**Background**

Field labs and small survey offices film and measure from the air, usually alone and far from a vehicle. They want an electric multi-rotor drone that stands on its own legs, stays up for a long time with a small instrument, and folds for carrying. We will sell it from a catalogue, about 100 a year. We assemble in house. Around us are the usual suppliers: foundries, moulders, machine and sheet-metal shops, printing bureaus, composite makers, spring winders, platers, electronics assemblers and component dealers.

**Goals**

- Hover for 40 minutes without payload, drawing 260 W.
- Carry a 0.2 kg instrument with its own cell below the body. It fixes with four M3 screws on a 30.5 mm square and needs 150 mm of height above the ground.
- Unfold, fold and change the battery by hand, without tools.
- Fit, folded, into a case 800 x 280 x 430 mm inside.

**Constraints**

- 3.0 kg ready to fly, without payload.
- Under 4 kg at take-off with payload, the limit of the European A2 flight category.
- 21.6 V nominal, to suit the chargers that customers own.
- Landing on rough ground may put half the weight on one foot.
- Outdoor use; a shower on the way home must not stop it.
- A hand-operated stop must keep every rotor still while people handle the drone, without relying on the flight computer.
- Parts and bought units near €1,800 a drone, and no more than €5,000 spent on tooling in all.

The designer's answer:

**Forty minutes from one pack**

Endurance decides the layout, so I start with the air. Ideal hover power is thrust to the power 1.5, divided by the root of twice air density times disc area. Large discs win, and the case allows blades that fold along an 800 mm length.

A coaxial pair on one 780 mm disc needs about 180 W ideal to hold up 3.4 kg, and a swashplate to steer. A quadcopter gets down to 155 W with four 18 inch propellers, but then I pay for four folding arms, hinges and latches. One 780 mm rotor on the fuselage and two 13 inch rotors on folding arms also come to 155 W, if the large one carries 72% of the weight. That takes two hinge sets and no swashplate. Hinges are the dearest pieces I will have to machine, so the cost aim settles it: three rotors.

With 0.7 for the rotors' merit and 0.8 for motors and controllers, 155 W becomes about 277 W from the battery. The drone comes to 3.44 kg. Folded, it balances about 23 mm behind the main axis by the estimated masses of its parts. Opening takes 0.78 kg of arms some 260 mm aft and the blades a little forward, which adds 0.78 x 260/3.44 - 3 = 56 mm. At about 80 mm the large rotor carries only 1 - 80/202 = 60%. That split asks 3% more power, so I count on 1.03 x 277 x (3.44/3.4)^1.5 = 290 W. Twelve 21700 cells, six in series and two in parallel, give 21.6 V and 216 Wh. A third parallel row would add 414 g and take the loaded drone just past 4 kg, so two rows it is.

The main motor is a flat outrunner that drives the hub directly. Full speed, 2,200 rpm, gives 47 N for 1.75 N m, against a 2.0 N m peak. Hover at 20 N asks 1.75 x 20/47 = 0.7 N m, inside the 1.2 N m rating. At 120 rpm/V an almost empty pack of 18 V turns it at 2,160 rpm unloaded, so full thrust fades towards the end of a flight.

**Steering with two small rotors**

Opened, the small rotors stand 901 mm apart and 202 mm behind the main axis. Their thrust gives roll and pitch. For yaw, a servo tilts each about its arm, 30 degrees either way. The thrust line crosses the tilt axis, so the 0.9 N m servo holds little steady load.

All three rotors turn the same way, so one propeller serves both arms. The price is trim: the reactions add to about 1 N m, and two rotors at 6.7 N on 0.45 m arms need roughly 10 degrees of tilt to cancel it. A third of the range is spent one way before any steering. The discs overlap by 64 mm in plan, but lie 175 mm apart in height.

**Arms that fold and then stay put**

A small rotor pulls up to 12 N. At the sleeve's mouth, 340 mm inboard, that is 4.1 N m. A 30 mm carbon-epoxy tube with a 1 mm wall has a section modulus of 639 mm³, so it would see 6 MPa and bend 0.3 mm. Stiffness matters more: with 0.2 kg at the pod that tube alone would ring near 75 Hz, and the small rotors hover near 84 Hz. A 1.5 mm wall adds 40 g to the two tubes and gives 75 x √1.43 = 90 Hz, which is still too near. So the wall must grow to 2 mm, for 75 x √1.81 = 101 Hz and another 40 g. The cable's turns, 25 mm across, still fit the 26 mm bore. Saddle and pod stiffen the arm, the hinge softens it. I hold the tube to 60 GPa or more and will tap-test the first arm before it flies. A soft hinge or a heavier pod would eat into those 17 Hz, so the tap test must show the arm still clear of 84. At full thrust the rotors reach 39,000/360 = 108 Hz and pass 101 on the way, so the arm must also be run through that band, and damped if it shakes.

Each arm turns on a vertical 5 mm steel pin in bronze bushes. A plain pivot would carry the flight moment through a very short eye. Instead the opened sleeve swings into a half shell on the hinge base, which is both stop and support. A lever then closes over a catch on the sleeve. With the rotor fully tilted the sideways force is 6 N at 370 mm, or about 53 N at the catch, 42 mm from the pin. A sprung pawl keeps the lever shut. Base and sleeve are milled from 7075-T6 because the shell round the sleeve is thin. Disc springs under the pin give 1.5 N m of friction against 0.95 N m from the arm's weight when the drone lies on its side, so a folded arm does not flop.

**Frame, skin and legs**

Two 2 mm carbon side plates, 60 mm apart, are bonded to a carbon deck and a 3 mm aluminium motor plate. The motor stands on a milled aluminium spider whose feet pass through the roof to that plate, so thrust never enters the skin. The motor plate is metal because two of its nuts are clinched in, and laminate would not hold them.

That leaves the skin free to be light: nylon, 1.6 mm thick. There are sixteen different nylon pieces. Moulds for even the large ones would use up the €5,000, so all are sintered in PA12 and dyed. Freedom from draft lets bosses, ledges and plug keepers grow where they are needed. The shell divides at x = 76 mm, so the front half can come off together with the motor.

The legs are 3 mm carbon plate with windows. Half the loaded weight is 18 N. A fuselage leg has about 16 mm of solid width at its windows and 247 mm from its screws to its tip, so it buckles near π² x 45,000 x 36 / (4 x 247²) = 66 N. The arm legs are shorter and steeper, and bear more.

They are steep so that the drone also stands folded. By the estimated masses of its parts it then balances about 23 mm behind the main axis. Arm legs raked like the front ones would set their feet down 30 mm ahead of the axis at best, and it would tip back until the arms were half open. These feet reach 70 mm behind the axis, 47 mm past the balance. Opening the arms carries them out beside the tail, 420 mm apart, which makes a wide stance.

**Battery and wiring**

The pack hangs on four tapered hooks and slides 18 mm forward to lock. The hooks carry it; the connector half on the frame floats 1 mm each way and carries no weight. A bar drops behind a lug to lock the slide, and a sprung tongue catches a pack that is pulled out, unplugged but still hooked. The controllers limit the load to 49 A. The cells can give 90 A, and a 70 A fuse sits beside the plus.

Each arm's cable runs through the tube in four slack turns that take up the fold. Its plug passes pod, tube and hinge, so an arm comes off without soldering. The autopilot and radios sit on a tray fixed to the tail plate, which draws out like a drawer. A latching button at the tail shuts off all three drives through transistors on the power board, without software.

Assembly runs outwards: boards and frame, both shells with the motor, legs and hinge bases, arms, the tail with its tray, latches, battery, and blades last.

**What the brief gets**

- Hover of 40 minutes: to be tested. At 290 W it takes 193 Wh, or 90% of the pack.
- 260 W: missed by about 30 W on my estimate. Nylon pieces and frame must lose 0.25 kg net of all additions: 1.03 x 277 x (3.19/3.4)^1.5 = 259 W. Autopilot, radios and servos come on top of these sums and take more than the 1 W in hand, so the cut must grow to cover their draw. Whether nylon and frame can spare that much is still to be worked out, and as the efficiencies are assumed, the hover power must then be measured.
- 21.6 V: met, with six cells of 3.6 V in series.
- 3.0 kg: missed. I estimate 3.44 kg, to be weighed; the battery alone is over a third. The cut above leaves 3.19 kg at most, and I see no cheap way further down: would that do for you?
- Under 4 kg loaded: not shown yet. That estimate gives 3.64 kg, without the tubes' further 40 g, the pull-out plug and the instrument's carrier. The complete drone must be weighed with its payload.
- Payload: met. The 30.5 mm pattern is in the belly, 179 mm above the ground, where 150 mm is needed. With the small rotors at their full 12 N each the drone balances at about 24/0.4 = 60 N of lift, against 36 N of weight.
- Case: met, at about 711 x 248 x 381 mm in 800 x 280 x 430 mm.
- No tools: met for arms and blades, and for the battery without payload; missed for the battery with it. The instrument is screwed to the battery, so moving it to a fresh one takes a key. It needs a carrier that locks onto the belly by hand; 179 - 150 = 29 mm is free for that. How it locks, and stays locked in flight, has still to be worked out.
- Half the weight on one foot: to be tested. No leg buckles by the sum above; hinge, saddle and leg screws still need a load test.
- Shower: to be tested. Hoods cover the pods and the roof openings are sealed.
- Stop: missed. The button works only while it, its wires and the transistors are sound. A broken wire leaves the drives live, so the button must be checked before each flight. Instead, the drives' supply must run through a plug, rated for the full 49 A, that is pulled out by hand; its leads must stay clear of the compass. Where it can sit within reach, and how its leads run, has still to be worked out.
- Cost: not costed. Sintered nylon, flat plates, catalogue motors and only two hinge sets serve it, but suppliers' prices for 100 a year must still be added up against €1,800 a drone and €5,000 of tooling.

One more weakness: the centre of mass must be measured. The power split assumes it about 80 mm behind the main axis with the arms open, and the folded drone stands only while it lies less than 70 mm behind.

The model that follows is still without four changes. The pull-out plug, the 2 mm wall of the arm tubes, the lighter nylon pieces and frame and the instrument's carrier must be in it before we release the drone.

design.py (build123d, millimetres) builds the pieces and their assembly, and ends with product, the parts list, where each made piece names the folder of its shop programs. Its other words: bodies: what moves as one, the first standing still; joins: how the copies of a body hold; joints: a tree, each at 0 in the pose drawn; stops: copies that meet at the end of a range; springs: their two ends; cables: drawn only; order: each copy with the way it comes from, and how far; show: about six seconds of the product at work; bends: pressed aside as the other moves; limbs: a latch, tab or flap that bends as part of its piece; yearly: how many are made in a year; spec: the ratings, loads, sizes and flows of such a product; drives: what moves each axis; tools: tool points with their payload; balances: it walks, flies, swims or balances. Part 1 of 3:

FILE: design.py
"""Folding three-rotor drone, drawn folded. Nose toward -x, main rotor on the z axis, left arm at -y."""

import math
from functools import cache

from build123d import *


sides = (-1, 1)  # left, right
X, Y, Z = Vector(1, 0, 0), Vector(0, 1, 0), Vector(0, 0, 1)
CUT = Mode.SUBTRACT
clear = {2: 2.4, 2.5: 2.9, 3: 3.4, 4: 4.5}  # clearance holes
head_bore, head_bore_depth = 7.5, 4.3  # for an ISO 4762 M4 head
sunk_head, motor_sunk_head = 6.8, 9  # for ISO 10642 M3 and M4 heads
tap_drill = {2: 1.6, 3: 2.5, 4: 3.3}
slip, run = 0.2, 0.3  # a side, in printed pieces: where something is fixed in them, and where it moves

# Fuselage shell
wall = 1.6
tail_x = 243
fuselage_rows = [  # x, ridge y and z, eave y and z, flank y at flank_z
    (-146, 11.4, 241, 40.5, 233, 48), (-120, 12.2, 263, 39, 255.5, 49), (-89, 13, 286, 37.4, 281, 50.3),
    (-61, 14, 304, 36.8, 299, 51.3), (-39, 14.6, 314, 36.7, 309, 51.6), (-15, 15, 318, 36.7, 312.5, 51.6),
    (60, 15, 319, 36.8, 311.7, 51.6), (150, 15, 317, 37, 308.7, 51.6), (250, 15, 314, 37.4, 305.2, 51.6)]
flank_z = 170
seam_x, lap_l, lap_t = 76, 8, 1.4  # the shell is longer than the printer: it is two halves, and the front one lifts off
nose_tip = (-143, 11.5, 242.5)
chin_normal, cheek_normal = (-0.86, 0, -0.51), (-0.59, 0.69, -0.42)
rim = [(-150, 189), (-111, 189), (-70, 201.7), (-39, 211.6), (31, 230.4), (45, 236), (52, 236), (141, 189), (148, 189), (240, 224), (tail_x, 224)]
blister_z, flank_lean = 285, 0.105
blister_rows = [  # x, face y, top, lower edge of the face, foot
    (54, 39.3, 285.5, 284, 283), (85, 46, 294, 268, 262), (125, 50.5, 296.5, 253, 248), (140, 52, 297.5, 247, 239), (195, 56.5, 301, 246, 236.5)]
shoulder_rows = [(36, 170, 246, 231.5, 302.5, 6), (59, 178, 227, 243, 288, 8), (65, 179, 225, 244, 287, 8)]  # y, x0, x1, z0, z1, corner
pad_y = 53.7
pad_face = [(-50.5, 240), (-31, 209), (35, 227.4), (-7, 258), (-38, 258)]
pad_root = [(-69, 239), (-41.5, 205.5), (55, 232.5), (-3, 272), (-44.5, 272)]
pad_root_y, pad_boss_y = 40, 42
tail_screw_y, tail_screw_zs = 27, (246, 284)
tail_screws = [(s * tail_screw_y, z) for z in tail_screw_zs for s in sides]
tail_t, tail_rim_x = 2, 257.5
arming_z = 268
tail_rib_y, tail_rib_w = 34.75, 6.5
aerial_x, aerial_z, aerial_d, aerial_l = 248.2, 234, 3.2, 54  # a dipole stands in each rib of the tail plate, 24 behind the carbon
roof_hole, roof_seat_z, roof_t = (9, 22), 318.4, 2  # passes the main motor's plug, and is shut by a split grommet

# Frame
frame_half, plate_t = 30, 2
frame_y = frame_half + plate_t
deck_z, tray_z = 241.5, 292
deck_top, tray_top = deck_z + plate_t, tray_z + plate_t
motor_plate_z, motor_plate_t = 300, 3
motor_plate_top = motor_plate_z + motor_plate_t
tab_l = 16
deck_tabs, motor_plate_tabs = (-50, 6, 50, 96, 204), (-18, 40)  # the deck has a tab beside each of the battery's hooks
ear_xs, ear_y, ear_screw_y = deck_tabs[2:], 41, 37  # these tabs go on through the side plates, and the shell is screwed to them
shell_screws = [(x, s * ear_screw_y) for x in ear_xs for s in sides]
deck_windows = [(-22, 2, 16), (12, 62, 16), (70, 100, 10)]  # x0, x1, half width
tray_x, tray_half = 80, 33  # the tray is a drawer on the tail plate, and slides on the side plates
tray_taper = [(214, tray_half), (226, 20)]  # keeps the carbon away from the aerials
stop_hole = (221, -17.5)  # the stop wires leave the tray behind the last standoff, so that the drawer comes out with them
tray_screws, tray_buffers = ([(x, s * y) for s in sides] for x, y in ((237.5, 13), (90, 28.5)))
buffer_h, buffer_squeeze = 3, 0.5
standoff_d, spigot_d, spigot_l, standoff_thread = 8, 6, 1.8, 13
frame_standoffs = [(-52, 282), (70, 273)]
side_plate_points = [(-62, 238.5, 3), (224, 238.5, 3), (224, 284, 8), (212, tray_z, 8), (tray_x - 4, tray_z, 8), (62, 306.5, 8), (-36, 306.5, 8), (-62, 290, 8)]
side_plate_windows = [
    [(-54, 251), (-26, 251), (-26, 257), (-48, 273), (-54, 273)], [(-39, 276), (-13, 258), (13, 293), (-30, 293)],
    [(-3, 251), (53, 251), (26, 289)], [(61, 254), (61, 284), (52, 293), (34, 293)],
    [(70, 251), (122, 251), (102, 276), (80, 276), (70, 263)], [(132, 251), (160, 251), (178, 266), (178, 276), (112, 276)]]

# Electrics
board_t, board_corner, power_board_hole_d, pod_board_hole_d = 1.6, 2, 3.2, 2.2
power_board_x, power_board_size, spacer_l = 35, (78, 54), 8
power_board_z = deck_top + spacer_l
power_board_holes = [(a * 35, b * 23) for a in sides for b in sides]
board_sockets = {"battery": (22, 0), "main": (-8, 0), "autopilot": (20, 22.3), "main signal": (30.5, 13.5), "left": (22.9, 13.5), "right": (15.3, 13.5), "stop": (24, -23)}
xt60_h, xt60_mated_h, xt60_pitch, signal_plug_h = 10.2, 28.5, 7.2, 4  # the XT60's base, and with its plug and solder cups
arm_feed_xs, arm_feed_ys, wire_hole_d = (-30, -35.5), {-1: -10, 1: -3}, 2.1  # pads of each arm's supply and ground
main_esc_x, main_esc_size = -13, (56, 32, 14)
main_esc_holes = [(main_esc_x + a * 20, 0) for a in sides]
phase_x, phase_pitch = 26, 4
phase_plug, phase_face_x = (20, 8, 14), -68  # MR60: width, height, length of each half. It is reached through the open nose
arm_plug, arm_plug_y, arm_face_x = (13.7, 5.7, 12), 15, 216  # XT30 2+2. It is plugged at the open tail, and the tail plate shuts only if it is home
arm_plug_z, arm_cores = deck_top + arm_plug[1] / 2, (3, 0, -2.6)  # supply, ground and signals, outward from the plug's middle
socket_holder_holes = [(arm_face_x - arm_plug[2] / 2, s * 4) for s in sides]
grip_groove, keeper_half = (2, 0.8), 4.6  # in each side of a lead's socket; half the gap that a plug's keeper leaves for its leads
autopilot_x, autopilot_pitch, damper_l = 104, 30.5, 8  # 30.5 mm square flight controller pattern
autopilot_holes = [(autopilot_x + a * autopilot_pitch / 2, b * autopilot_pitch / 2) for a in sides for b in sides]
receiver_x, gnss_x = 156, 218
plug_z, plug_face_x, pole_y = 255, 128, 5.5
socket_l, cup_l, lead_bend = 18, 4, 12  # flanged XT90: body, solder cups, and the bend of its 12 AWG leads
plug_size, socket_size, nose_size, nose_l, plug_gap = (22, 11), (21, 10), (19, 8), 8, 0.8  # the hooks stop the battery before the two halves butt
flange_y, flange_size, flange_t, data_pin_z = 16.5, (42, 9), 3, 1.5
plug_seat_x, plug_float, mouth_lead_in, nose_lead_in = 118, 1, 1, 1.2  # the plug floats on two shoulder screws, so the hooks alone carry the battery
fence_y, fence_end, feed_y = 23.3, 158, 27.5  # a fence keeps the arms' leads out of the battery's way
plug_holder_holes = [(110, 0), (121, 0)]

case_top, case_round, lid_t = 236, 5, 2
case_faces = [  # a point and the outward normal of each facet on the right side
    ((0, 41, 200), (0, 1, 0)), ((-90, 0, 178), (0.008, 0, -1)), ((0, 41, 189.5), (0, 1, -1)), ((-107, 0, 189), (-0.74, 0, -0.67)),
    ((-106, 5, 189), (-0.54, 0.69, -0.49)), ((-106.5, 0, 200), (-1, 0, 0)), ((-106, 6, 200), (-0.66, 0.75, 0)), ((242, 0, 211), (1, 0, 0)),
    ((243, 0, 211), (0.77, 0, -0.64)), ((213, 0, 180.5), (0.42, 0, -0.91)), ((211, 41, 190), (0.52, 0.71, -0.48)), ((170, 0, 236), (0.2, 0, 0.96))]
lid_top = case_top + lid_t
lid_screws = [(x, s * y) for x, y in ((-84, 20), (112, 35), (152, 35)) for s in sides]
hook_xs, hook_y, hook_l, hook_w, toe_l, battery_travel = (-52, 92), 20, 6, 10, 15, 18
toe_top, toe_ramp, funnel = deck_top + 3.6, (2.5, 1), 3  # hooks and hump taper by the funnel, and so find their slots
hump_x, hump_l, hump_half, hump_top = plug_face_x + flange_t, 36, 12.5, 266
wing_l, wing_half = 9, flange_y + 4  # the socket's flange is screwed to these
well_x1, well_half = hump_x + hump_l - 2, 8.5  # room for the socket's cups and leads
tail_sill = 225.6  # the case slides under the tail plate
safety_y, safety_z, safety_root, safety_end = (20.5, 30.5), (231, 234), (196, 204), 251  # a sprung tongue stops the battery, unplugged but still on its hooks
safety_stop, safety_barb, safety_angle = 10, (5, 2), 4.5
cell_d, cell_l, cell_pitch = 21.2, 70.2, 22.5  # IEC 21700
cell_xs = [-45 + k * cell_pitch for k in range(6)]
cell_zs = (198, 198 + cell_pitch)
cell_mid_x, cell_mid_z = sum(cell_xs) / 6, sum(cell_zs) / 2
holder_y, holder_t, holder_z, holder_l = 22, 7, 183, 138
hanger_xs = (cell_xs[0] + cell_pitch / 2, cell_xs[3] + cell_pitch / 2, hook_xs[1] + 11)  # the cell holders are screwed to the lid, beside each hook and between them
hangers, hanger_boss = [(x, s * (holder_y + holder_t / 2)) for s in sides for x in hanger_xs], 9
link_t, link_w, link_tab = 0.3, 14, 17
link_half = (cell_pitch + link_w) / 2
bridges = [(-1, 0), (1, 1), (-1, 2), (1, 3), (-1, 4)]  # side, first column
cell_button, cell_ring = (10, 0.6), (20, 11, 0.5)
barrier_size, barrier_t = (148, 42), 0.5
balance_taps = [((k - 2) * cell_pitch, 7 + 2 * k) for _, k in bridges]  # from the middle of the cells
plus_lead_d, plus_lead_zs, clip_xs = 3.2, (184.8, 233.7), (-34, 11, 56)  # plus returns under and over the cells, so that their field cancels at the compass
bms_x, bms_z, bms_size = 122, 184, (62, 44, 9)
fuse_x, fuse_size = -68.5, (20, 36, 14)  # beside the pack's plus
payload_x, payload_z, payload_pitch = 70, 179.5, 30.5  # 4 x M3 in the belly
payload_holes = [(payload_x + a * payload_pitch / 2, b * payload_pitch / 2) for a in sides for b in sides]
bar_y, bar_z, bar_t, bar_r, bar_l = -15, 232.5, 4, 5, 31  # it drops behind the lug on the battery
bar_tab, bar_ramp, bar_squeeze = (10.5, 22, 3, 8), (2.5, 0.8), 0.3  # finger tab: from, to, thick, proud
lug_x, lug_half, lug_top = 244.3, 7, 238
lug_seat_x = tail_x + tail_t + bar_squeeze - buffer_h  # floor of the buffer's pocket

# Legs and feet
leg_t, leg_y, fuselage_leg_hole, arm_leg_hole = 3, 50.5, 4.2, 3.2
leg_seat_y = leg_y - leg_t / 2
leg_collar, tie_spacer_d = (7, 2), 8  # the screws clamp the leg between metal collars, inserts and spacers, and no nylon
foot_h, leg_tip_z = 21.3, 11.3
front_toe_x, arm_toe_x = -140, 33.5  # the arm feet reach behind the centre of mass, so that the drone also stands folded
leg_tip = [(17, foot_h), (10.5, leg_tip_z), (30.5, leg_tip_z), (40, foot_h)]  # from the toe
foot_rows = [(0, [(0, 2.8), (15, 10), (36, 3)]), (8, [(5.5, 2.8), (15.2, 7.3), (32.5, 3.6)]), (foot_h, [(14.5, 2.8), (16, 3), (42.5, 2.8)])]
front_leg_top = [(63.5, 209, 5), (-8, 255, 4), (-36, 255, 4), (-47.5, 240, 4), (-14.7, 192.8, 3)]
front_leg_windows = [
    [(-14.8, 210), (-11.4, 214.3), (22.5, 224.3), (34, 217), (-8, 199.5)], [(-12.4, 177.7), (30.5, 180.4), (-34.6, 105.5), (-34.4, 143)],
    [(-45, 126), (-44.6, 95), (-62.3, 73.8), (-77.8, 73.7)], [(-87.5, 58.5), (-76.8, 58.7), (-105.5, 25), (-109.2, 25)]]
leg_screws = [(-40.3, 241), (11.4, 233.4), (-26.8, 222)]
leg_tie = (-13.5, 248)  # the fourth screw goes on into a standoff of the frame
arm_leg_top = [(131.7, 182.7, 3), (101, 236, 3), (45, 236, 3), (72.7, 187, 3)]
arm_leg_windows = [
    [(74.8, 200), (80.5, 189.3), (89.3, 189.2), (115.8, 196.3), (105.6, 217)], [(83.9, 178.7), (122.3, 179), (95.6, 105.5), (77.8, 131)],
    [(74.3, 115), (90.3, 92.2), (85, 74.4), (70.2, 74.6)], [(67.8, 59.4), (79.3, 59.6), (67.4, 25.8), (63.7, 25.8)]]
saddle_profile = [(12, 283), (99, 283), (99, 251), (110, 219.3), (66.5, 196), (63, 195.7)]
saddle_screws = [(56.3, 231), (95.6, 231.3), (69.2, 209)]
saddle_r, saddle_half = 16.6, 5.1
saddle_pin_x, saddle_pin_z, saddle_pin_l, dowel_d = 78, 237, 16, 3  # a dowel over the leg places and clocks the saddle

# Main rotor
motor_z, motor_d, motor_h = 327.5, 88, 28
motor_holes = [(a * 12.7, b * 12.7) for a in sides for b in sides]  # 4 x M4 on a 36 circle
hub_holes = [(a * 8.1, b * 8.1) for a in sides for b in sides]  # 4 x M3 on a 23 circle
hub_bore = 12
front_feet, rear_feet = ([(x, s * 21) for s in sides] for x in (-33, 52))
spider_feet, spider_h, spider_thread = front_feet + rear_feet, motor_z - motor_plate_top, 11
spider_t, spider_post_d, spider_seat, spider_bore = 7.8, 10, 11.5, 16
spider_foot, spider_foot_h = 12, 16.5
spider_arch, spider_floor, spider_spot = (-17, 5, 24), 3.5, 12  # the arch's crown, and the foot of its rear slope
spider_slopes = [((-19, 0, 0), (-0.3, 0, 1)), ((20, 0, 0), (0.1, 0, 1)), ((0, 18, 0), (0, 0.4, 1)), ((0, -18, 0), (0, -0.4, 1))]
yoke_z, yoke_t, keel_h, yoke_block = motor_z + motor_h, 8.5, 6.5, 19
hub_corners, keel_corners = [(13.5, 20), (7, 45)], [(12, 12), (5, 42.5)]
blade_y, root_t, root_half, washer_t = 35.5, 10, 9, 0.5
blade_play, blade_ring, blade_groove = 0.1, 12, (2.2, 1)  # an O-ring in the plate presses washers and blade together
yoke_h = yoke_t + root_t + 2 * washer_t + blade_play
blade_z = yoke_z + yoke_t + washer_t + root_t / 2
hub_plate_t, hub_plate_edge, blade_head_seat = 4.5, 1.2, (8, 0.8)
ear_h = 2
pivot_d, pivot_bore, pivot_seat = 8, 4.2, 2
pivot_l = yoke_h - yoke_t + 2 * pivot_seat  # the screw is tightened on the pivot, to 2 N m: 2.5 kN, or 95 MPa on its seats
blade_rows = [  # along, leading edge y and z, trailing edge y and z, thickness
    (14, -8.5, 0, 8.5, -1, 8), (25, -11, 0.5, 14, -6, 8), (40, -15, 1.5, 27, -15, 6.5), (58, -18, 2, 35, -18, 5.5), (95, -20, 2.5, 35, -15.5, 4.5),
    (185, -18, 3, 27, -9.5, 3.4), (280, -13, 3, 18, -4.5, 2.3), (338, -7, 2.6, 11.5, -1.5, 1.5), (356, 1, 2.2, 7, 1.2, 0.8)]

# Arm hinge. Base and sleeve are drawn with z along the open arm, from the face on which they meet
arm_y, arm_z, hinge_x = 101, 265.5, 202
tube_d, tube_wall, tube_x0 = 30, 1.5, -132
knuckle = 20.5  # from the pin to the arm's axis, and to the butt
pin_x, pin_y, butt_y = hinge_x - knuckle, arm_y - knuckle, arm_y - 2 * knuckle
sleeve_r, sleeve_l, butt_t, socket_z, sleeve_pin_z, sleeve_pin_l = 17, 51, 7, 15, 33, 6
tube_x1 = hinge_x - socket_z
eye_r, eye_half, bush_d, bush_flange, bush_l, pin_d = 5, 5.5, 7, (8.4, 0.75), 5, 5  # the eye enters its fork with 0.1 of play
fork_in, fork_out, fork_r, fork_foot = 6.3, 10.6, 4.4, 12
disc_stack = 3.55  # disc springs at 2400 N, set by a screw: 600 N take up the play, and the rest gives 1.5 N m of friction against 0.95 of the arm's weight
catch_z, catch_x, catch_half = (2, 10), 23.2, 6  # the catch reaches past the lever's pivot, so that the arm's pull keeps the lever shut
catch_groove, catch_groove_z = (17.2, 20), 7.2  # the pawl's nose drops in here
ramp_angle, catch_ramp_l, nose_ramp_l = 20, 2.9, 2.1  # catch and pawl meet on these ramps, which lock only from a friction of 0.49
peg_x, peg_slot_depth, latch_play = 11, 6.1, 0.25  # a buffer under the peg takes up the latch's play, and keeps the open arm against the lever
trough_half, trough_z, seam, seam_saw, seam_angle = 4.5, 14.5, (0.6, 0.3), 20, 45
lead_in = 0.3
base_r, base_t, base_blend, tongue_half, tongue_y, tongue_l = 19.5, 12, 4.2, 5.5, 20.1, 26
post_l = butt_y - frame_y
relief_r, notch_half, fork_floor = 18.3, 15, 15  # room for the sleeve to swing
play_screw, play_screw_l = (1, 21.5), 4
base_holes = [(a * 8, b * 9.5) for a in sides for b in sides]
cable_x, cable_bore, arm_cable_d = -1, 14.5, 5  # the bore passes the arm's plug
latch_at, latch_in, latch_out = (22, -7), 6.5, 10.5
latch_x, latch_y = hinge_x + latch_at[0], butt_y + latch_at[1]
ring_cord, ring_gap = 1.5, 1.2  # squeezed O-rings hold the open levers and the battery's bar by friction
lever_root_half = latch_in - ring_gap
lever_t, lever_half, lever_window_half, lever_hub, lever_straight, lever_curl = 4, 10, 7.6, 3.5, 33, (40, 50)
lever_reach, lever_ramp_angle, lever_ramp_half = catch_z[1] - latch_at[1] + latch_play, 30, 6.5  # the window's edge rides up the catch and draws the arm into its buffer
lever_root_l, lever_pin_x, lever_pin_d, lever_pin_l, lever_pin_hole, latch_hole = 5, 24.5, 2.5, 24, 2.6, 3.03
pawl_half, pawl_gap, pawl_t, pawl_travel = 3.8, 0.2, 2.3, 2.2  # the pin is the pawl's push button
lever_windows = [(8, lever_reach), (lever_pin_x - pawl_half - pawl_gap, lever_pin_x + pawl_half + pawl_gap)]
pawl_face = lever_t / 2 + pawl_gap
nose_x, nose_z, nose_ramp_x, nose_ramp_r = 9.3, -4.6, 7, 1.5  # a nose each way, so that one pawl fits both levers
pawl_seat_z, pawl_bore, pawl_slot, pawl_slot_z = 3.6, 4.2, 3, -3
lock_z, lock_groove, lock_neck, lock_screw = (pawl_seat_z + lever_window_half) / 2, 2.1, 1.8, (2, 3)  # a set screw in the pawl stands in a groove of the pin
spring_d, spring_wire, spring_coils, spring_free = 3.8, 0.4, 8, 14.5  # 2.4 N shut, 3.9 N pressed
spring_l = pawl_seat_z + lever_window_half
lever_seat_x, lever_notch_x, latch_lug_r = latch_at[0] - lever_t / 2, 15, 4.5
latch_bolt_z = 290.5
latch_insert_z, latch_insert_l, insert_entry = 246.5, 6, 5  # the insert is sunk to where the shoulder gives it a full wall

# Pod, drawn on the arm's own centre plane
pod_wall = 1.5
pod_rows = [  # x, half width, bottom
    (-238, 12.3, 223.5), (-219, 13.3, 223.5), (-212, 13.7, 225.7), (-166, 16.1, 225.7), (-159, 16.3, 223.8), (-154, 16.5, 224.8),
    (-146, 16.8, 229.5), (-137, 17, 236.3), (-129, 17.1, 238), (-101, 17.1, 238.5), (-94, 16.6, 240), (-84, 15.4, 247)]
hood_rows = [(-250, 14.7, 282.6), (-219, 15.7, 284.3), (-177, 17.5, 286.7), (-135, 18.9, 289), (-113, 19.1, 290.2), (-103, 19, 288.3), (-94, 18.5, 285.2), (-84, 17.2, 282.4)]
hood_edge = [(-251, 287), (-224, 249.5, 8), (-103, 249.5, 20), (-80, 260.5)]
cap_foot, cap_lean, cap_t, cap_half, cap_h, cap_screw_z = (-229.5, 223.5), 7.7, 2, 12.5, 58, 254.2
cap_seat_x, hood_web, bulkhead_x = -230.4, (-228, -226), -225.8
web_half, web_foot = 6, cap_screw_z - 4.5  # the web's eye hangs below the hood's edge, inside the body
rotor_x, tilt_z = -188.5, 236
slot_top, pod_slots = 246, [(-220, -213.5), (-165, -158.7)]
bracket_half, bracket_t, bracket_r, bracket_drop, bracket_w, bracket_eye, bracket_pad = 28.5, 2, 2, 21, 23, 8.5, 31
small_motor_holes = [(a * 8.85, b * 8.85) for a in sides for b in sides]  # 4 x M3 on a 25 circle
small_motor_h, prop_hub_t, prop_pitch = 20, 3, 12  # propeller: 2 x M3, 12 apart, 4 mm centre
small_motor_z = tilt_z - bracket_drop
prop_z = small_motor_z - small_motor_h
prop_rows = [(8, -6.5, -1.9, 6.5, -1.9, 1.6), (14, -7.8, -1.6, 7.8, -2.1, 1.9), (22, -9, 0, 11, -4, 2.2), (35, -11, 1, 17, -8, 2), (50, -12, 1.4, 20, -9.2, 1.9), (75, -11.5, 1, 18, -7.5, 1.7),
             (105, -10, 0, 13, -5.5, 1.4), (135, -7.5, -0.7, 8.5, -3.5, 1.1), (156, -4.5, -1.2, 5.5, -2.4, 0.9), (166, -0.5, -1.5, 3.5, -1.9, 0.6)]
prop_turn = {-1: 4, 1: 0}
lead_x, lead_slot, lead_d, lead_pitch = 17.5, (14, 5.8), 2, 2.5  # motor leads, from the rotor's axis; the slot passes their plug
servo_x, servo_size, servo_below, horn_t, horn_pitch = -210.5, (30, 15, 35), 7.5, 3.2, 11
servo_top = tilt_z - servo_below + servo_size[2]
clamp_x, clamp_y, clamp_t, clamp_gap = -195, 11, 3, 0.5
pod_plug, pod_face_x, pod_plug_z = (13.4, 5.2, 9), -198, 272.5  # MR30. It is plugged above the pod's rim, and the hood shuts only if it is home
idler_x, idler_seat, idler_drill = -157.5, 9.02, 8.8  # for a 684 bearing, reamed through the pod's open end
rest_x, rest_z = -116, 249.5  # where a folded pod meets the fuselage
pod_board_x, pod_board_z, pod_board_size, pod_board_hole_y = -160, 269, (38, 28), 11.2
pod_esc_x, pod_esc_z, pod_esc_size = -157, 249, (30, 15, 6)
hood_screw = (-136.5, 245.5)
tube_screw, drain_x, drain_d = (-98, 243), -119, 5.5
socket_r, socket_floor = 16.8, 2.5
pod_lane, pod_lane_z, tie_tab = -7.8, 272.4, (2.8, 4.3)  # the arm's cable comes through the socket's floor and is tied under a tab
pod_gate = (6.2, 14.4)  # passes the arm's plug


# ---------------------------------------------------------------- features

def block(x0, x1, y0, y1, z0, z1, mode=Mode.ADD):
    with Locations(((x0 + x1) / 2, (y0 + y1) / 2, (z0 + z1) / 2)):
        Box(abs(x1 - x0), abs(y1 - y0), abs(z1 - z0), mode=mode)


def rod(at, way, d, length, mode=Mode.ADD):
    with Locations(Plane(at, z_dir=way)):
        Cylinder(d / 2, length, align=(Align.CENTER, Align.CENTER, Align.MIN), mode=mode)


def bore(at, way, d, length):
    rod(at, way, d, length, CUT)


def cone(at, way, d0, d1, length, mode=Mode.ADD):
    with Locations(Plane(at, z_dir=way)):
        Cone(d0 / 2, d1 / 2, length, align=(Align.CENTER, Align.CENTER, Align.MIN), mode=mode)


def countersink(at, way, d):
    """A 90 degree cone, d across at its mouth."""
    cone(at, way, d, 0, d / 2, CUT)


def prism(sketch, axis, a, b, mode=Mode.ADD):
    """A sketch in (y, z), (x, z) or (x, y), drawn out from a to b along the third axis."""
    a, b = sorted((a, b))
    plane, way = {"x": (Plane.YZ.offset(a), X), "y": (Plane.XZ.offset(-a), Y), "z": (Plane.XY.offset(a), Z)}[axis]
    extrude(plane * sketch, b - a, dir=way, mode=mode)


def outline(points, r=0):
    """A polygon with its corners rounded by r, or by a point's own third number."""
    flat = [p[:2] for p in points]
    if sum(a[0] * b[1] - a[1] * b[0] for a, b in zip(flat, flat[1:] + flat[:1])) < 0:
        flat.reverse()
    with BuildSketch(mode=Mode.PRIVATE) as s:
        Polygon(*flat, align=None)
        for p in points:
            if radius := (p[2] if len(p) > 2 else r):
                fillet(s.vertices().sort_by_distance((p[0], p[1], 0))[0], radius)
    return s.sketch


def panel(x0, x1, y0, y1, r=0):
    return outline([(x0, y0), (x1, y0), (x1, y1), (x0, y1)], r)


def blended(sketch, r):
    """A sketch with its inside corners rounded."""
    return offset(offset(sketch, r, mode=Mode.PRIVATE), -r, mode=Mode.PRIVATE)


def both(points):
    """A half outline and its mirror image across the first axis."""
    return [*points, *((p[0], -p[1], *p[2:]) for p in reversed(points))]


def turned(profile, mode=Mode.ADD):
    """A profile of (radius, z) revolved about z."""
    revolve(Plane.XZ * outline(profile), Axis.Z, mode=mode)


def trim(point, normal, inset=0):
    """Takes off all that lies outside a facet."""
    n = Vector(normal).normalized()
    split(bisect_by=Plane(Vector(point) - n * inset, z_dir=n), keep=Keep.BOTTOM)


def flip(v, s):
    return (v[0], s * v[1], v[2])


def even(rows, step):
    """Rows at even steps along their first number, on smooth curves that never overshoot."""
    rates = [[(v - u) / (b[0] - a[0]) for u, v in zip(a, b)] for a, b in zip(rows, rows[1:])]
    slopes = [rates[0], *([2 * p * q / (p + q) if p * q > 0 else 0 for p, q in zip(a, b)] for a, b in zip(rates, rates[1:])), rates[-1]]
    count, out = round((rows[-1][0] - rows[0][0]) / step), []
    for i in range(count + 1):
        x = rows[0][0] + (rows[-1][0] - rows[0][0]) * i / count
        k = min(sum(r[0] <= x for r in rows) - 1, len(rows) - 2)
        h = rows[k + 1][0] - rows[k][0]
        t = (x - rows[k][0]) / h
        out.append([(1 + 2 * t) * (1 - t) ** 2 * a + t * (1 - t) ** 2 * h * p + t * t * (3 - 2 * t) * b + t * t * (t - 1) * h * q
                    for a, b, p, q in zip(rows[k], rows[k + 1], slopes[k], slopes[k + 1])])
    return out


def steepness(rows, k, column):
    a, b = rows[max(k - 1, 0)], rows[min(k + 1, len(rows) - 1)]
    return math.hypot(1, (b[column] - a[column]) / (b[0] - a[0]))


def facets(polygons):
    return Solid.make_loft([Wire.make_polygon(p) for p in polygons], ruled=True)


# ---------------------------------------------------------------- fuselage

@cache
def fuselage_body(inset=0):
    rows, sections = even(fuselage_rows, 12), []
    for k, (x, ridge_y, ridge_z, eave_y, eave_z, flank_y) in enumerate(rows):
        drop = inset * steepness(rows, k, 2)
        half = [(flank_y - inset, flank_z - inset), (eave_y - inset, eave_z - 0.75 * drop), (ridge_y, ridge_z - drop)]
        sections.append(Wire.make_polygon([(x, y, z) for y, z in half] + [(x, -y, z) for y, z in reversed(half)]))
    with BuildPart(mode=Mode.PRIVATE) as body:
        add(Solid.make_loft(sections))
        trim(nose_tip, chin_normal, inset)
        for s in sides:
            trim(flip(nose_tip, s), flip(cheek_normal, s), inset)
    return body.part


def shoulder(s, inset=0):
    rings = []
    for k, (y, x0, x1, z0, z1, c) in enumerate(shoulder_rows):
        y, x0, x1, z0, z1 = y - inset * (k != 1), x0 + inset, x1 - inset * 1.3, z0 + inset * 1.2, z1 - inset * 1.2
        rings.append([(x, s * y, z) for x, z in ((x0 + c, z0), (x1 - c, z0), (x1, z0 + c), (x1, z1 - c), (x1 - c, z1), (x0 + c, z1), (x0, z1 - c), (x0, z0 + c))])
    return facets(rings)


def blister(s, inset=0):
    flank = lambda z: fuselage_rows[-1][-1] - 0.4 - flank_lean * (z - flank_z)
    rings = []
    for x, face, top, edge, foot in blister_rows[bool(inset):]:
        ring = ((33, top, -1), (flank(top), top, -0.6), (face, blister_z, -0.6), (face, edge, 0.8), (flank(foot), foot, 0.8), (33, foot, 1))
        rings.append([(x, s * (y - inset), z + way * inset) for y, z, way in ring])
    return facets(rings)


def base_outline():
    with BuildSketch(mode=Mode.PRIVATE) as s:
        Circle(base_r)
        Rectangle(2 * tongue_half, 2 * tongue_y)
        Rectangle(lever_seat_x, 2 * latch_out, align=(Align.MIN, Align.CENTER))
    return blended(s.sketch, base_blend)


def leg_outline(top, toe_x):
    return outline([*top, *((toe_x + x, z, 1.5 * (z < foot_h or toe_x == arm_toe_x)) for x, z in leg_tip)])  # the steep arm leg bends at its foot's top


def leg_pocket(top, toe_x):
    return offset(leg_outline(top, toe_x), run, mode=Mode.PRIVATE)


def foot_square(grow=0):
    half = spider_foot / 2 + grow
    return panel(-half, half, -half, half, 1 + grow)


def roof_opening(grow=0):
    x, y = (size / 2 + grow for size in roof_hole)
    return panel(phase_x - x, phase_x + x, -y, y, 2 + grow)


@cache
def whole_shell():
    with BuildPart() as bosses:
        for s in sides:
            prism(panel(hinge_x - 22, hinge_x + 22, arm_z - 22, arm_z + 22, 17), "y", s * 56, s * 70)  # collar round the hinge base
            prism(panel(latch_x - 5, tail_x, s * (latch_y - 6.5), s * 70, 2), "z", 230, 300)  # housing of the latch
            for x, z in leg_screws:
                cone((x, s * pad_boss_y, z), s * Y, 9, 17, 4)  # the battery slides past these
            rod((leg_tie[0], s * 38, leg_tie[1]), s * Y, 12, 9)
            for x in ear_xs:  # feet that stand on the deck's ears
                block(x - 4.5, x + 4.5, s * (frame_y + 2 * run), s * 47, deck_top, deck_top + 6.5)
                block(x - 4.5, x + 4.5, s * (ear_y + 2 * slip), s * 47, 232, deck_top)
            for z in tail_screw_zs:  # lugs for the tail plate
                block(tail_x - 6.5, 260, s * (tail_screw_y - 4.5), s * 46, z - 3.5, z + 3.5)
            ledge = tray_top + buffer_h - buffer_squeeze  # holds the tray's front down
            prism(outline([(84, ledge), (95, ledge), (101, ledge + 1.5), (101, ledge + 3), (84, ledge + 3)]), "y", s * 24.5, s * 42)
            prism(outline([(84, s * 42), (84, s * (tray_half + slip)), (95, s * (tray_half + slip)), (101, s * 35), (101, s * 42)]), "z", tray_z - 1, ledge + 1.5)  # and in the middle
        block(tail_x - 9, tail_x - tail_t - run, -46, 46, lug_top + 1, deck_top)  # cross beam, under the arms' plugs
        rod((rest_x, -45, rest_z), Y, 7, 90)  # strut between the folded pods
        prism(roof_opening(3), "z", roof_seat_z - roof_t, motor_z)
    with BuildPart() as room:
        add(fuselage_body(wall))
        add([shoulder(s, wall) for s in sides])
        add([blister(s, wall) for s in sides])
        add(bosses.part, mode=CUT)
    with BuildPart() as openings:
        for s in sides:
            prism(Pos(hinge_x, arm_z) * offset(base_outline(), 2 * slip, mode=Mode.PRIVATE), "y", s * (butt_y - base_t - 2), s * 70)
            block(hinge_x + 14, latch_x + 5, s * (latch_y - 5), s * 70, arm_z - latch_out - run, arm_z + latch_out + run)
            block(latch_x, 250, s * (latch_y - lever_t / 2), s * 70, arm_z - latch_out - run, arm_z + latch_out + run)
            rod((latch_x, s * latch_y, latch_bolt_z), Z, 6.5, 10)
            rod((latch_x, s * latch_y, latch_bolt_z), -Z, clear[3], 60)
            rod((latch_x, s * latch_y, latch_insert_z), Z, 4, latch_insert_l)
            rod((latch_x, s * latch_y, latch_insert_z), -Z, insert_entry, 20)
            prism(leg_pocket(front_leg_top, front_toe_x), "y", s * leg_seat_y, s * (leg_seat_y + leg_t + run))
            for x, z in (*leg_screws, leg_tie):
                rod((x, s * leg_y, z), s * Y, leg_collar[0] + 2 * slip, 10)
            for x, z in leg_screws:
                rod((x, s * pad_boss_y, z), s * Y, 5, 8)
            rod((leg_tie[0], s * frame_y, leg_tie[1]), s * Y, tie_spacer_d + slip, 18)
        for x, y in spider_feet:
            prism(Pos(x, y) * foot_square(run), "z", motor_plate_top, motor_z)
        for x, y in shell_screws:
            rod((x, y, deck_top), Z, 4, 5)
        prism(roof_opening(), "z", roof_seat_z - roof_t - 1, motor_z)
        prism(roof_opening(1.7), "z", roof_seat_z, motor_z)
        for y, z in tail_screws:
            rod((tail_x, y, z), -X, 4, 7)
    with BuildPart() as shell:
        add(fuselage_body())
        add([blister(s) for s in sides])
        add([shoulder(s) for s in sides])
        add([facets([[(x, s * y, z) for x, z in ring] for y, ring in ((pad_root_y, pad_root), (pad_y, pad_face))]) for s in sides])
        with Locations([(latch_x, s * latch_y, latch_bolt_z - 2) for s in sides]):
            Cylinder(3.75, 4)
        add(room.part, mode=CUT)
        prism(outline([*rim, (tail_x, 330), (270, 330), (270, 150), (-150, 150)]), "y", -70, 70, CUT)
        add(openings.part, mode=CUT)
    return shell.part


@cache
def make_front_shell():
    with BuildPart() as shell:
        add(whole_shell())
        trim((seam_x, 0, 0), X, slip)
    return shell.part


@cache
def make_rear_shell():
    with BuildPart() as lap:
        add(fuselage_body(wall / 2))
        add(fuselage_body(wall + slip + lap_t), mode=CUT)
        block(seam_x - lap_l, seam_x + 1.5, -60, 60, deck_z, 330, Mode.INTERSECT)
        with BuildPart(mode=CUT):
            block(seam_x - 20, seam_x, -60, 60, 200, 340)
            add(fuselage_body(wall + slip), mode=CUT)
    with BuildPart() as shell:
        add(whole_shell())
        trim((seam_x, 0, 0), -X)
        add(lap.part)
    return shell.part


@cache
def make_tail_plate():
    _, ridge_y, ridge_z, eave_y, eave_z, flank_y = fuselage_rows[-1]
    low, face = rim[-1][1], tail_x + tail_t
    foot_y = flank_y + (eave_y - flank_y) * (low - flank_z) / (eave_z - flank_z)
    section = lambda half: outline([*half, *((-y, z) for y, z in reversed(half))])
    with BuildPart() as plate:
        prism(section([(foot_y, low), (eave_y, eave_z)]), "x", tail_x, tail_rim_x)
        prism(outline([(240, low), (face, low), (tail_rim_x, 229, 4), (tail_rim_x, 299.5, 4), (240, 306.5)]), "y", -50, 50, Mode.INTERSECT)
        prism(section([(foot_y - 3, low - 1), (eave_y - 2.3, 298.5)]), "x", face, 270, CUT)
        prism(outline([(face, 229.5), (253.5, 229.5, 3.5), (253.5, 298.5, 3.5), (face, 298.5)]), "y", -50, 50, CUT)
        prism(section([(foot_y, low), (eave_y, eave_z), (ridge_y, ridge_z)]), "x", tail_x, face)
        for s in sides:
            y0, y1, r = s * tail_rib_y - tail_rib_w / 2, s * tail_rib_y + tail_rib_w / 2, aerial_d / 2 + slip
            prism(outline([(face, y0), (face + tail_rib_w, y0, 3), (face + tail_rib_w, y1, 3), (face, y1)]), "z", 231, 297.5)
            prism(panel(tail_x - 3, aerial_x + r, s * tail_rib_y - r, s * tail_rib_y + r, r - 0.05), "z", aerial_z, aerial_z + aerial_l + 6, CUT)
            for k in sides:  # keepers of the arm's plug
                block(arm_face_x + arm_plug[2] + run, tail_x, s * arm_plug_y + k * keeper_half, s * arm_plug_y + k * 7, deck_top + 0.5, deck_top + 6.5)
        keeper_x, bar_tip = face + bar_t + run + 3, bar_y + bar_l  # keeper, stop and nut pocket of the battery's bar
        prism(outline([(face, low), (keeper_x, low + 3), (keeper_x, bar_z + 3), (face, bar_z + 3)]), "y", lug_half + 1.5, bar_tip + 3.5)
        block(face, face + bar_t + run, 0, bar_tip + 0.5, bar_z - bar_r, bar_z + bar_r, CUT)
        block(face, face + bar_t, bar_y - bar_r - 3, bar_y - bar_r, bar_z + 19, bar_z + 25)
        block(tail_x - tail_t, tail_x, 5 - tail_screw_y, safety_y[0] - 2 * run, tail_sill, deck_top + 6.5)  # doubled where the battery pulls on its bar
        block(tail_x - tail_t, face, -lug_half - 2 * run, lug_half + 2 * run, low, lug_top + 2 * run, CUT)
        block(tail_x, tail_rim_x, -42, 42, low, tail_sill, CUT)
        block(tail_x, face, safety_y[0] - 2 * run, safety_y[1] + 2 * run, low, safety_z[1] + 2 * slip, CUT)
        bore((tail_x, bar_y, bar_z), X, clear[3], tail_t)
        rod((tail_x, bar_y, bar_z), -X, 9.5, 4)
        with BuildSketch(Plane.YZ.offset(tail_x)):
            with Locations((bar_y, bar_z)):
                RegularPolygon(5.5 / 2 + 0.1, 6, major_radius=False)
        extrude(amount=-4, mode=CUT)
        for x, y in tray_screws:  # lugs that carry the tray
            block(x - 4.5, tail_x, y - 4.5, y + 4.5, tray_top, tray_top + 6.5)
            bore((x, y, tray_top), Z, 4, 5)
        for y, z in tail_screws:
            bore((tail_x, y, z), X, clear[3], tail_t)
        bore((tail_x, 0, arming_z), X, 8.2, tail_t)
    return plate.part


@cache
def make_battery_bar():
    with BuildPart() as bar:
        with BuildSketch():
            with Locations(((bar_l - bar_r) / 2, 0)):
                SlotOverall(bar_l + bar_r, 2 * bar_r)
        extrude(amount=bar_t)
        prism(outline([(-bar_r, 0), (bar_ramp[0] - bar_r, 0), (-bar_r, bar_ramp[1])]), "x", bar_r, bar_l, CUT)  # rides up on the buffer
        x0, x1, thick, proud = bar_tab
        prism(outline([(x0, bar_t), (x0, bar_t + proud, 2), (x1, bar_t + proud, 2), (x1, bar_t)]), "y", bar_r - thick, bar_r)
        bore((0, 0, 0), Z, clear[3], bar_t)
    return bar.part


# ---------------------------------------------------------------- frame

hinge_standoffs = [(hinge_x + x, arm_z + z) for x, z in base_holes]
all_standoffs = [*frame_standoffs, leg_tie, *hinge_standoffs]


def tabbed(x0, x1, tabs):
    """A shelf between the side plates. Each tab has a relief at its roots."""
    with BuildSketch(mode=Mode.PRIVATE) as s:
        add(panel(x0, x1, -frame_half, frame_half, 3))
        with Locations([(x, 0) for x in tabs]):
            Rectangle(tab_l, 2 * frame_y)
        with Locations([(x + a * (tab_l / 2 + 1.5), b * frame_half) for x in tabs for a in sides for b in sides]):
            Circle(1.5, mode=CUT)
    return s.sketch


@cache
def make_side_plate():
    with BuildPart() as plate:
        with BuildSketch():
            add(outline(side_plate_points))
            for window in side_plate_windows:
                add(outline(window, 2.5), mode=CUT)
            for tabs, z, t in ((deck_tabs, deck_z, plate_t), (motor_plate_tabs, motor_plate_z, motor_plate_t)):
                with Locations([(x, z + t / 2) for x in tabs]):
                    SlotCenterToCenter(tab_l - 0.7, t + 0.2, mode=CUT)
            with Locations(all_standoffs):
                Circle((spigot_d + 0.1) / 2, mode=CUT)
            with Locations((hinge_x + cable_x, arm_z)):
                SlotOverall(16, 7.5, mode=CUT)
        extrude(amount=plate_t)
    return plate.part


deck_holes = [(power_board_x + x, y) for x, y in power_board_holes] + plug_holder_holes + socket_holder_holes + shell_screws


@cache
def make_deck():
    with BuildPart() as deck:
        with BuildSketch():
            add(tabbed(-70, 222, deck_tabs))
            with Locations([(x, 0) for x in ear_xs]):
                RectangleRounded(tab_l, 2 * ear_y, 3)
            for x in hook_xs:  # the key reaches the spider's front screws through the front slots
                for s in sides:
                    add(panel(x, x + hook_l + battery_travel, s * hook_y - hook_w / 2 - run, s * hook_y + hook_w / 2 + run, 1.5), mode=CUT)
            add(panel(hump_x - 1, hump_x + hump_l + battery_travel + 0.5, -hump_half - 0.5, hump_half + 0.5, 1.5), mode=CUT)
            add(panel(hump_x + wing_l, hump_x + wing_l + battery_travel + 1.5, -wing_half - 1.5, wing_half + 1.5, 1.5), mode=CUT)
            for x0, x1, half in deck_windows:
                add(panel(x0, x1, -half, half, 5), mode=CUT)
            with Locations(deck_holes):
                Circle(clear[3] / 2, mode=CUT)
        extrude(amount=plate_t)
    return deck.part


tray_holes = [*autopilot_holes, *tray_screws, stop_hole]


@cache
def make_tray():
    with BuildPart() as tray:
        with BuildSketch():
            add(outline(both([(tray_x, tray_half), *tray_taper, (tail_x - 0.5, tray_taper[1][1])]), 3))
            for x0, x1 in ((autopilot_x - 10, autopilot_x + 10), (127, 141), (170, 185)):
                add(panel(x0, x1, -22, 22, 5), mode=CUT)
            with Locations(tray_holes):
                Circle(clear[3] / 2, mode=CUT)
        extrude(amount=plate_t)
    return tray.part


clinch_hole, clinch_shank = {3: 4.2, 4: 5.4}, 0.9


@cache
def make_motor_plate():
    with BuildPart() as plate:
        with BuildSketch():
            add(tabbed(-42, 61, motor_plate_tabs))
            add(panel(phase_x - 8, phase_x + 17, -19, 19, 5), mode=CUT)
            add(panel(-25, -1, -19, 19, 5), mode=CUT)
            with Locations(rear_feet):
                Circle(clinch_hole[4] / 2, mode=CUT)
            with Locations(front_feet):
                Circle(clear[4] / 2, mode=CUT)
            with Locations(main_esc_holes):
                Circle(clear[3] / 2, mode=CUT)
        extrude(amount=motor_plate_t)
    return plate.part


standoff_half = frame_half + spigot_l
standoff_profile = [(0, standoff_half), (spigot_d / 2 - 0.3, standoff_half), (spigot_d / 2, standoff_half - 0.3), (spigot_d / 2, frame_half), (standoff_d / 2, frame_half)]


@cache
def make_standoff():
    with BuildPart() as standoff:
        turned(both(standoff_profile))
        for s in sides:
            bore((0, 0, s * standoff_half), -s * Z, tap_drill[4], standoff_thread + 3)
            bore((0, 0, s * standoff_half), -s * Z, 4, standoff_thread)
    return standoff.part


@cache
def make_plug_holder():
    y, z = (size / 2 + plug_float + slip for size in plug_size)
    back, front, wing_z = plug_seat_x - 7, plug_holder_holes[1][0] + 4, plug_z - 4  # the battery's rear hooks pass under the wings
    with BuildPart() as holder:
        prism(panel(plug_holder_holes[0][0] - 4, front, -y - 2, y + 2, 2), "z", deck_top, plug_z - z)
        prism(panel(-y - 2, y + 2, deck_top + 1, plug_z + z + 2, 2), "x", back, plug_seat_x)
        block(back, plug_seat_x, -fence_y, fence_y, wing_z, plug_z + 4)
        block(back, plug_seat_x, -y, y, plug_z - z, plug_z + z, CUT)
        for s in sides:
            prism(panel(back, fence_end, wing_z, plug_z + 13, 3), "y", s * fence_y, s * (fence_y + wall))
            bore((plug_seat_x, s * flange_y, plug_z), -X, 4, 5.5)
        for x, y in plug_holder_holes:
            bore((x, y, deck_top), Z, 4, plug_z - z - deck_top)
    return holder.part


def socket_plan(width, length, grow=0):
    """A lead's socket from above, with its grip grooves. Its face is at x 0."""
    with BuildSketch(mode=Mode.PRIVATE) as s:
        add(panel(-length - grow, grow, -width / 2 - grow, width / 2 + grow))
        with Locations([(-0.75 * length, k * width / 2) for k in sides]):
            Rectangle(grip_groove[0] - 2 * grow, 2 * (grip_groove[1] - grow), mode=CUT)
    return s.sketch


@cache
def make_socket_holder():
    """Clamps both arms' sockets on the deck; its ribs stand in their grooves."""
    width, height, length = arm_plug
    half = arm_plug_y + width / 2 + slip + wall
    with BuildPart() as holder:
        prism(panel(arm_face_x - length + 0.5, arm_face_x - 0.5, -half, half, 1), "z", deck_top, deck_top + height + 2.2)
        for s in sides:
            prism(Pos(arm_face_x, s * arm_plug_y) * socket_plan(width, length, slip), "z", deck_top, deck_top + height, CUT)
        for x, y in socket_holder_holes:
            bore((x, y, deck_top), Z, 4, 5.5)
    return holder.part


# ---------------------------------------------------------------- battery

@cache
def case_body(inset=0):
    with BuildPart(mode=Mode.PRIVATE) as body:
        block(-150, 300, -60, 60, 150, 245)
        for point, normal in case_faces:
            for s in sides if normal[1] else (1,):
                trim(flip(point, s), flip(normal, s), case_round)
        offset(amount=case_round - inset, kind=Kind.ARC)
    return body.part

@cache
def make_battery_case():
    with BuildPart() as room:
        add(case_body(wall))
        for x, y in lid_screws:
            bore((x, y, case_top - 12), Z, 9.5, 30)
        for s in sides:
            for a in sides:  # seats of the cell holders
                x = cell_mid_x + a * (holder_l / 2 - 6)
                block(x - 8, x + 8, s * (holder_y - 2), s * (holder_y + holder_t + 2), 170, holder_z + 4, CUT)
            for x, half in ((bms_x, 25), (fuse_x, 9)):
                block(x - half, x + half, s * 10, s * 14, 170, bms_z, CUT)
            for x in clip_xs:
                block(x - 2, x + 2, s * plus_lead_d / 2, s * (plus_lead_d / 2 + 1.5), 170, plus_lead_zs[0] + 1.5, CUT)
        for x, y in payload_holes:
            bore((x, y, 170), Z, 9, payload_z + 6.5 - 170)
        block(160, 172, -45, 45, case_top - 2, case_top + 5, CUT)  # ledge under the lid's rear edge
        block(159, well_x1, -well_half, well_half, case_top - 3, case_top + 1)
        block(222, 250, -1, 1, 170, case_top, CUT)  # rib under the lug, and a bulkhead with holes to let the powder out
        block(220.5, 222.5, -45, 45, 170, case_top, CUT)
        for s in sides:
            rod((220, s * 19, 208), X, 16, 3)
    with BuildPart() as case:
        add(case_body())
        trim((0, 0, case_top), Z)
        prism(outline([(222, 224), (lug_x - 6, lug_top), (lug_x, lug_top), (lug_x, 228), (lug_x - 1.5, 215), (222, 215)]), "y", -lug_half, lug_half)
        (x0, x1), (z0, z1), (barb_l, barb_h), barb_x = safety_root, safety_z, safety_barb, tail_x - safety_stop
        prism(outline([(x0, 224), (x0, z1, 2), (barb_x - barb_l, z1), (barb_x - 0.8, z1 + barb_h), (barb_x, z1 + barb_h), (barb_x, z1), (safety_end, z1, 1),
                       (safety_end, z0, 1), (x1, z0, 1), (x1, 224)]), "y", *safety_y)
        add(room.part, mode=CUT)
        bore((lug_seat_x, 0, bar_z), X, 6 + 2 * slip, buffer_h)
        for x, y in payload_holes:
            bore((x, y, payload_z - 1), Z, 4, 6)
        for s in sides:
            block(cell_mid_x - holder_l / 2 - slip, cell_mid_x + holder_l / 2 + slip, s * (holder_y - slip), s * (holder_y + holder_t + slip), holder_z, 200, CUT)
        for x, y in lid_screws:
            bore((x, y, case_top), -Z, 4, 7.5)
    return case.part


@cache
def make_battery_grip():
    top = rim[-1][1] - 2 * run
    with BuildPart() as grip:
        prism(outline([(238, top), (249, top, 1), (249, 215, 4), (244, 210.5, 2), (238, 210.5)]), "y", -30, 30)
        add(case_body(-0.1), mode=CUT)
        block(230, lug_x, -lug_half - slip, lug_half + slip, 205, top, CUT)
    return grip.part


def pointed(x0, x1, y0, y1, z):
    """The tapering top of a hook or of the hump, from z up."""
    loft([Plane.XY.offset(z + k) * panel(x0 + k, x1 - k, y0 + k, y1 - k, 1.7) for k in (0, funnel)])


@cache
def make_battery_lid():
    with BuildPart() as lid:
        prism(outline(both([(-106, 5.5), (-66, 40.5), (158, 40.5), (169, 33)]), 4), "z", case_top, lid_top)
        chamfer(lid.edges().group_by(Axis.Z)[-1], 1.2)
        for s in sides:
            block(-30, 80, s * 37.6, s * 39.2, case_top - 1.5, case_top)
            block(-60, 140, s * 26.5, s * 29, lid_top, deck_z - run)  # rails, which slide under the deck
            for x0, x1 in ((hook_xs[0], hanger_xs[0]), (hook_xs[1], hanger_xs[2])):  # pads lead each hook's load to a cell holder
                block(x0, x1 + 5.5, s * (hook_y - hook_w / 2), s * 29, lid_top, deck_z - run)
            for x in clip_xs:
                block(x - 2, x + 2, s * plus_lead_d / 2, s * (plus_lead_d / 2 + 1.5), plus_lead_zs[1] - 1.5, case_top)
            for x in hook_xs:
                y0, y1, tip, sole = s * hook_y - hook_w / 2, s * hook_y + hook_w / 2, x - toe_l, deck_top + 0.1
                prism(panel(x, x + hook_l, y0, y1, 1.7), "z", lid_top, toe_top)
                prism(outline([(x + 2, sole), (tip + toe_ramp[0], sole), (tip, sole + toe_ramp[1]), (tip, toe_top), (x + 2, toe_top)]), "y", y0, y1)
                pointed(tip, x + hook_l, y0, y1, toe_top)
        hump, (y, z) = (hump_x, hump_x + hump_l, -hump_half, hump_half), (size / 2 + slip for size in socket_size)
        prism(panel(*hump, 1.7), "z", lid_top, hump_top - funnel)
        pointed(*hump, hump_top - funnel)
        prism(panel(-wing_half, wing_half, plug_z - 6, plug_z + 6, 3), "x", hump_x, hump_x + wing_l)
        block(hump_x, plug_face_x + socket_l, -y, y, plug_z - z, plug_z + z, CUT)
        prism(panel(hump_x + 3, well_x1, -well_half - 2, well_half + 2, 2), "z", case_top, plug_z - 7, CUT)
        prism(panel(hump_x + 3, well_x1, -well_half, well_half, 2), "z", case_top, hump_top - funnel - 1, CUT)
        for s in sides:
            bore((hump_x, s * flange_y, plug_z), X, 4, 7)
        for x, y in hangers:
            prism(panel(x - 3.2, x + 3.2, y - math.copysign(3.2, y), y + math.copysign(9, y), 3.1), "z", lid_top, deck_z, CUT)
        for x, y in lid_screws + hangers:
            bore((x, y, case_top), Z, clear[3], lid_t)
    return lid.part


@cache
def make_cell_holder():
    half, top, bottom = holder_l / 2, case_top - cell_mid_z, holder_z - cell_mid_z
    bosses = [(x - cell_mid_x, top, holder_t / 2) for x in hanger_xs]
    ear = bosses[-1][0]
    with BuildPart() as holder:
        extrude(outline([(-half, bottom, 2), (half, bottom, 2), (half, top - 21, 2), (ear, top - 9), (ear, top), (-half, top, 2)]), holder_t)
        for boss in bosses:
            rod(boss, -Y, hanger_boss, 9)
        with BuildSketch(Plane.XY.offset(holder_t / 2)):
            with GridLocations(cell_pitch, cell_pitch, len(cell_xs), len(cell_zs)):
                Circle(cell_d / 2 + slip)
            with GridLocations(cell_pitch, 0, len(cell_xs) - 1, 1):
                Circle(3.5)
        extrude(amount=holder_t, both=True, mode=CUT)
        for boss in bosses:
            bore(boss, -Y, 4, 7)
    return holder.part


@cache
def make_bridge_link():  # nickel-plated battery strip, spot-welded to four cells
    with BuildPart() as link:
        with BuildSketch():
            RectangleRounded(2 * link_half, 2 * link_half, 4)
            RectangleRounded(9, 9, 2, mode=CUT)
        extrude(amount=link_t)
    return link.part


@cache
def make_end_link():  # its lead is soldered along the tab, clear of the cans
    with BuildPart() as link:
        extrude(panel(-link_w / 2, link_tab, -link_half, link_half, 4), link_t)
    return link.part


@cache
def make_barrier_sheet():  # lies over the links; the balance leads run outside it
    with BuildPart() as sheet:
        with BuildSketch():
            RectangleRounded(*barrier_size, 5)
            with Locations(balance_taps):
                Circle(1.5, mode=CUT)
        extrude(amount=barrier_t)
    return sheet.part


# ---------------------------------------------------------------- legs

def leg(top, toe_x, windows, holes, hole_d):
    with BuildPart() as plate:
        with BuildSketch():
            add(leg_outline(top, toe_x))
            for window in windows:
                add(outline(window, 1.2), mode=CUT)
            with Locations(holes):
                Circle(hole_d / 2, mode=CUT)
        extrude(amount=leg_t)
    return plate.part


@cache
def make_fuselage_leg():
    return leg(front_leg_top, front_toe_x, front_leg_windows, [*leg_screws, leg_tie], fuselage_leg_hole)


@cache
def make_arm_leg():
    return leg(arm_leg_top, arm_toe_x, arm_leg_windows, saddle_screws, arm_leg_hole)


@cache
def make_foot():
    with BuildPart() as foot:
        add(facets([[(x, y, z) for x, y in both(half)] for z, half in foot_rows]))
        prism(offset(outline(leg_tip), slip, mode=Mode.PRIVATE), "y", -leg_t / 2 - slip, leg_t / 2 + slip, CUT)
    return foot.part


@cache
def make_left_saddle():
    with BuildSketch(mode=Mode.PRIVATE) as section:
        with Locations((0, arm_z)):
            Circle(saddle_r)
        Polygon((-saddle_half, 190), (saddle_half, 190), (saddle_half, 239), (14.3, arm_z - 8.3), (-14.3, arm_z - 8.3), (-saddle_half, 239), align=None)
        with Locations((0, arm_z)):
            Circle(tube_d / 2 + slip, mode=CUT)
    with BuildPart() as saddle:
        prism(section.sketch, "x", 0, 120)
        prism(outline(saddle_profile), "y", -20, 20, Mode.INTERSECT)
        prism(leg_pocket(arm_leg_top, arm_toe_x), "y", -leg_t / 2 - slip, leg_t / 2 + slip, CUT)
        for x, z in saddle_screws:
            bore((x, saddle_half, z), -Y, clear[3], 2 * saddle_half)
            countersink((x, saddle_half, z), -Y, sunk_head)
            bore((x, -saddle_half, z), Y, 4, 3)
        bore((saddle_pin_x, 0, saddle_pin_z - 1), Z, dowel_d + 0.1, saddle_pin_l + 1)
    return saddle.part


@cache
def make_right_saddle():
    with BuildPart() as saddle:
        add(mirror(make_left_saddle(), Plane.XZ, mode=Mode.PRIVATE))
    return saddle.part


# ---------------------------------------------------------------- main rotor

def spider_outline():
    (front, y), (rear, _) = spider_feet[1], spider_feet[3]
    with BuildSketch(mode=Mode.PRIVATE) as s:
        RectangleRounded(44, 41, 3)
        for k in sides:
            for start, foot in (((-14, k * 11), (front, k * y)), ((12, k * 11), (rear, k * y))):
                SlotCenterPoint(((start[0] + foot[0]) / 2, (start[1] + foot[1]) / 2), foot, spider_foot)
        with Locations(spider_feet):
            add(foot_square())
    return blended(s.sketch, 4.2)


@cache
def make_spider():
    with BuildPart() as spider:
        prism(spider_outline(), "z", -spider_t, 0)
        (x0, x1, x2), rise = spider_arch, spider_t - spider_floor
        prism(outline([(x0 - rise, -spider_t), (x0, -spider_floor), (x1, -spider_floor), (x2, -spider_t)]), "y", -30, 30, CUT)
        for x, y in spider_feet:
            prism(Pos(x, y) * foot_square(), "z", -spider_foot_h, -spider_t)
            rod((x, y, -spider_h), Z, spider_post_d, spider_h - spider_foot_h)
        for point, normal in spider_slopes:
            trim(point, normal)
        for x, y in front_feet:  # these lie under the bell, and are screwed from below
            bore((x, y, -spider_h), Z, 4, spider_thread)
            bore((x, y, -spider_h), Z, tap_drill[4], spider_thread + 3)
        for x, y in rear_feet:
            bore((x, y, 0), -Z, clear[4], spider_h)
            bore((x, y, 0), -Z, head_bore, spider_seat)
        for x, y in motor_holes:
            bore((x, y, 0), -Z, clear[4], spider_t)
            bore((x, y, -spider_t), Z, spider_spot, spider_t - spider_floor)
            countersink((x, y, -spider_floor), Z, motor_sunk_head)
        bore((0, 0, 0), -Z, spider_bore, spider_t)
    return spider.part


def hub_outline(quarter):
    return outline(both([*quarter, *((-x, y) for x, y in reversed(quarter))]), 4)


@cache
def make_hub_yoke():
    with BuildPart() as yoke:
        prism(hub_outline(keel_corners), "z", 0, keel_h)
        prism(hub_outline(hub_corners), "z", keel_h, yoke_h)
        for s in sides:
            block(-20, 20, s * yoke_block, s * 50, yoke_t + ear_h, yoke_h, CUT)
            block(-20, 20, s * (blade_y - root_half), s * 50, yoke_t, yoke_h, CUT)
            rod((0, s * blade_y, yoke_t), Z, 25, ear_h, CUT)  # leaves the ears that stop a folded blade
            bore((0, s * blade_y, 0), Z, 4, yoke_t)
            bore((0, s * blade_y, yoke_t), -Z, pivot_d, pivot_seat)
            countersink((0, s * blade_y, yoke_t), -Z, pivot_d + 2 * lead_in)
        for x, y in hub_holes:
            bore((x, y, 0), Z, clear[3], yoke_h)
        bore((0, 0, 0), Z, hub_bore, yoke_h)
        countersink((0, 0, 0), Z, hub_bore + 2 * lead_in)
    return yoke.part


@cache
def make_hub_plate():
    with BuildPart() as plate:
        prism(hub_outline(hub_corners), "z", 0, hub_plate_t)
        chamfer(plate.edges().group_by(Axis.Z)[-1], hub_plate_edge)
        for s in sides:
            bore((0, s * blade_y, 0), Z, clear[4], hub_plate_t)
            bore((0, s * blade_y, 0), Z, pivot_d, pivot_seat)
            countersink((0, s * blade_y, 0), Z, pivot_d + 2 * lead_in)
            bore((0, s * blade_y, hub_plate_t), -Z, *blade_head_seat)
        with BuildSketch():
            with Locations([(0, s * blade_y) for s in sides]):
                Circle((blade_ring + ring_cord + blade_groove[0]) / 2)
                Circle((blade_ring + ring_cord - blade_groove[0]) / 2, mode=CUT)
        extrude(amount=blade_groove[1], mode=CUT)
        for x, y in hub_holes:
            bore((x, y, 0), Z, clear[3], hub_plate_t)
            countersink((x, y, hub_plate_t), -Z, sunk_head)
    return plate.part


pivot_r = pivot_d / 2 - 0.015
pivot_profile = [(pivot_r - 0.3, pivot_l), (pivot_r, pivot_l - 0.3), (pivot_r, 0.3), (pivot_r - 0.3, 0)]


@cache
def make_blade_pivot():
    with BuildPart() as pivot:
        turned([(pivot_bore / 2, pivot_l), *pivot_profile, (pivot_bore / 2, 0)])
    return pivot.part
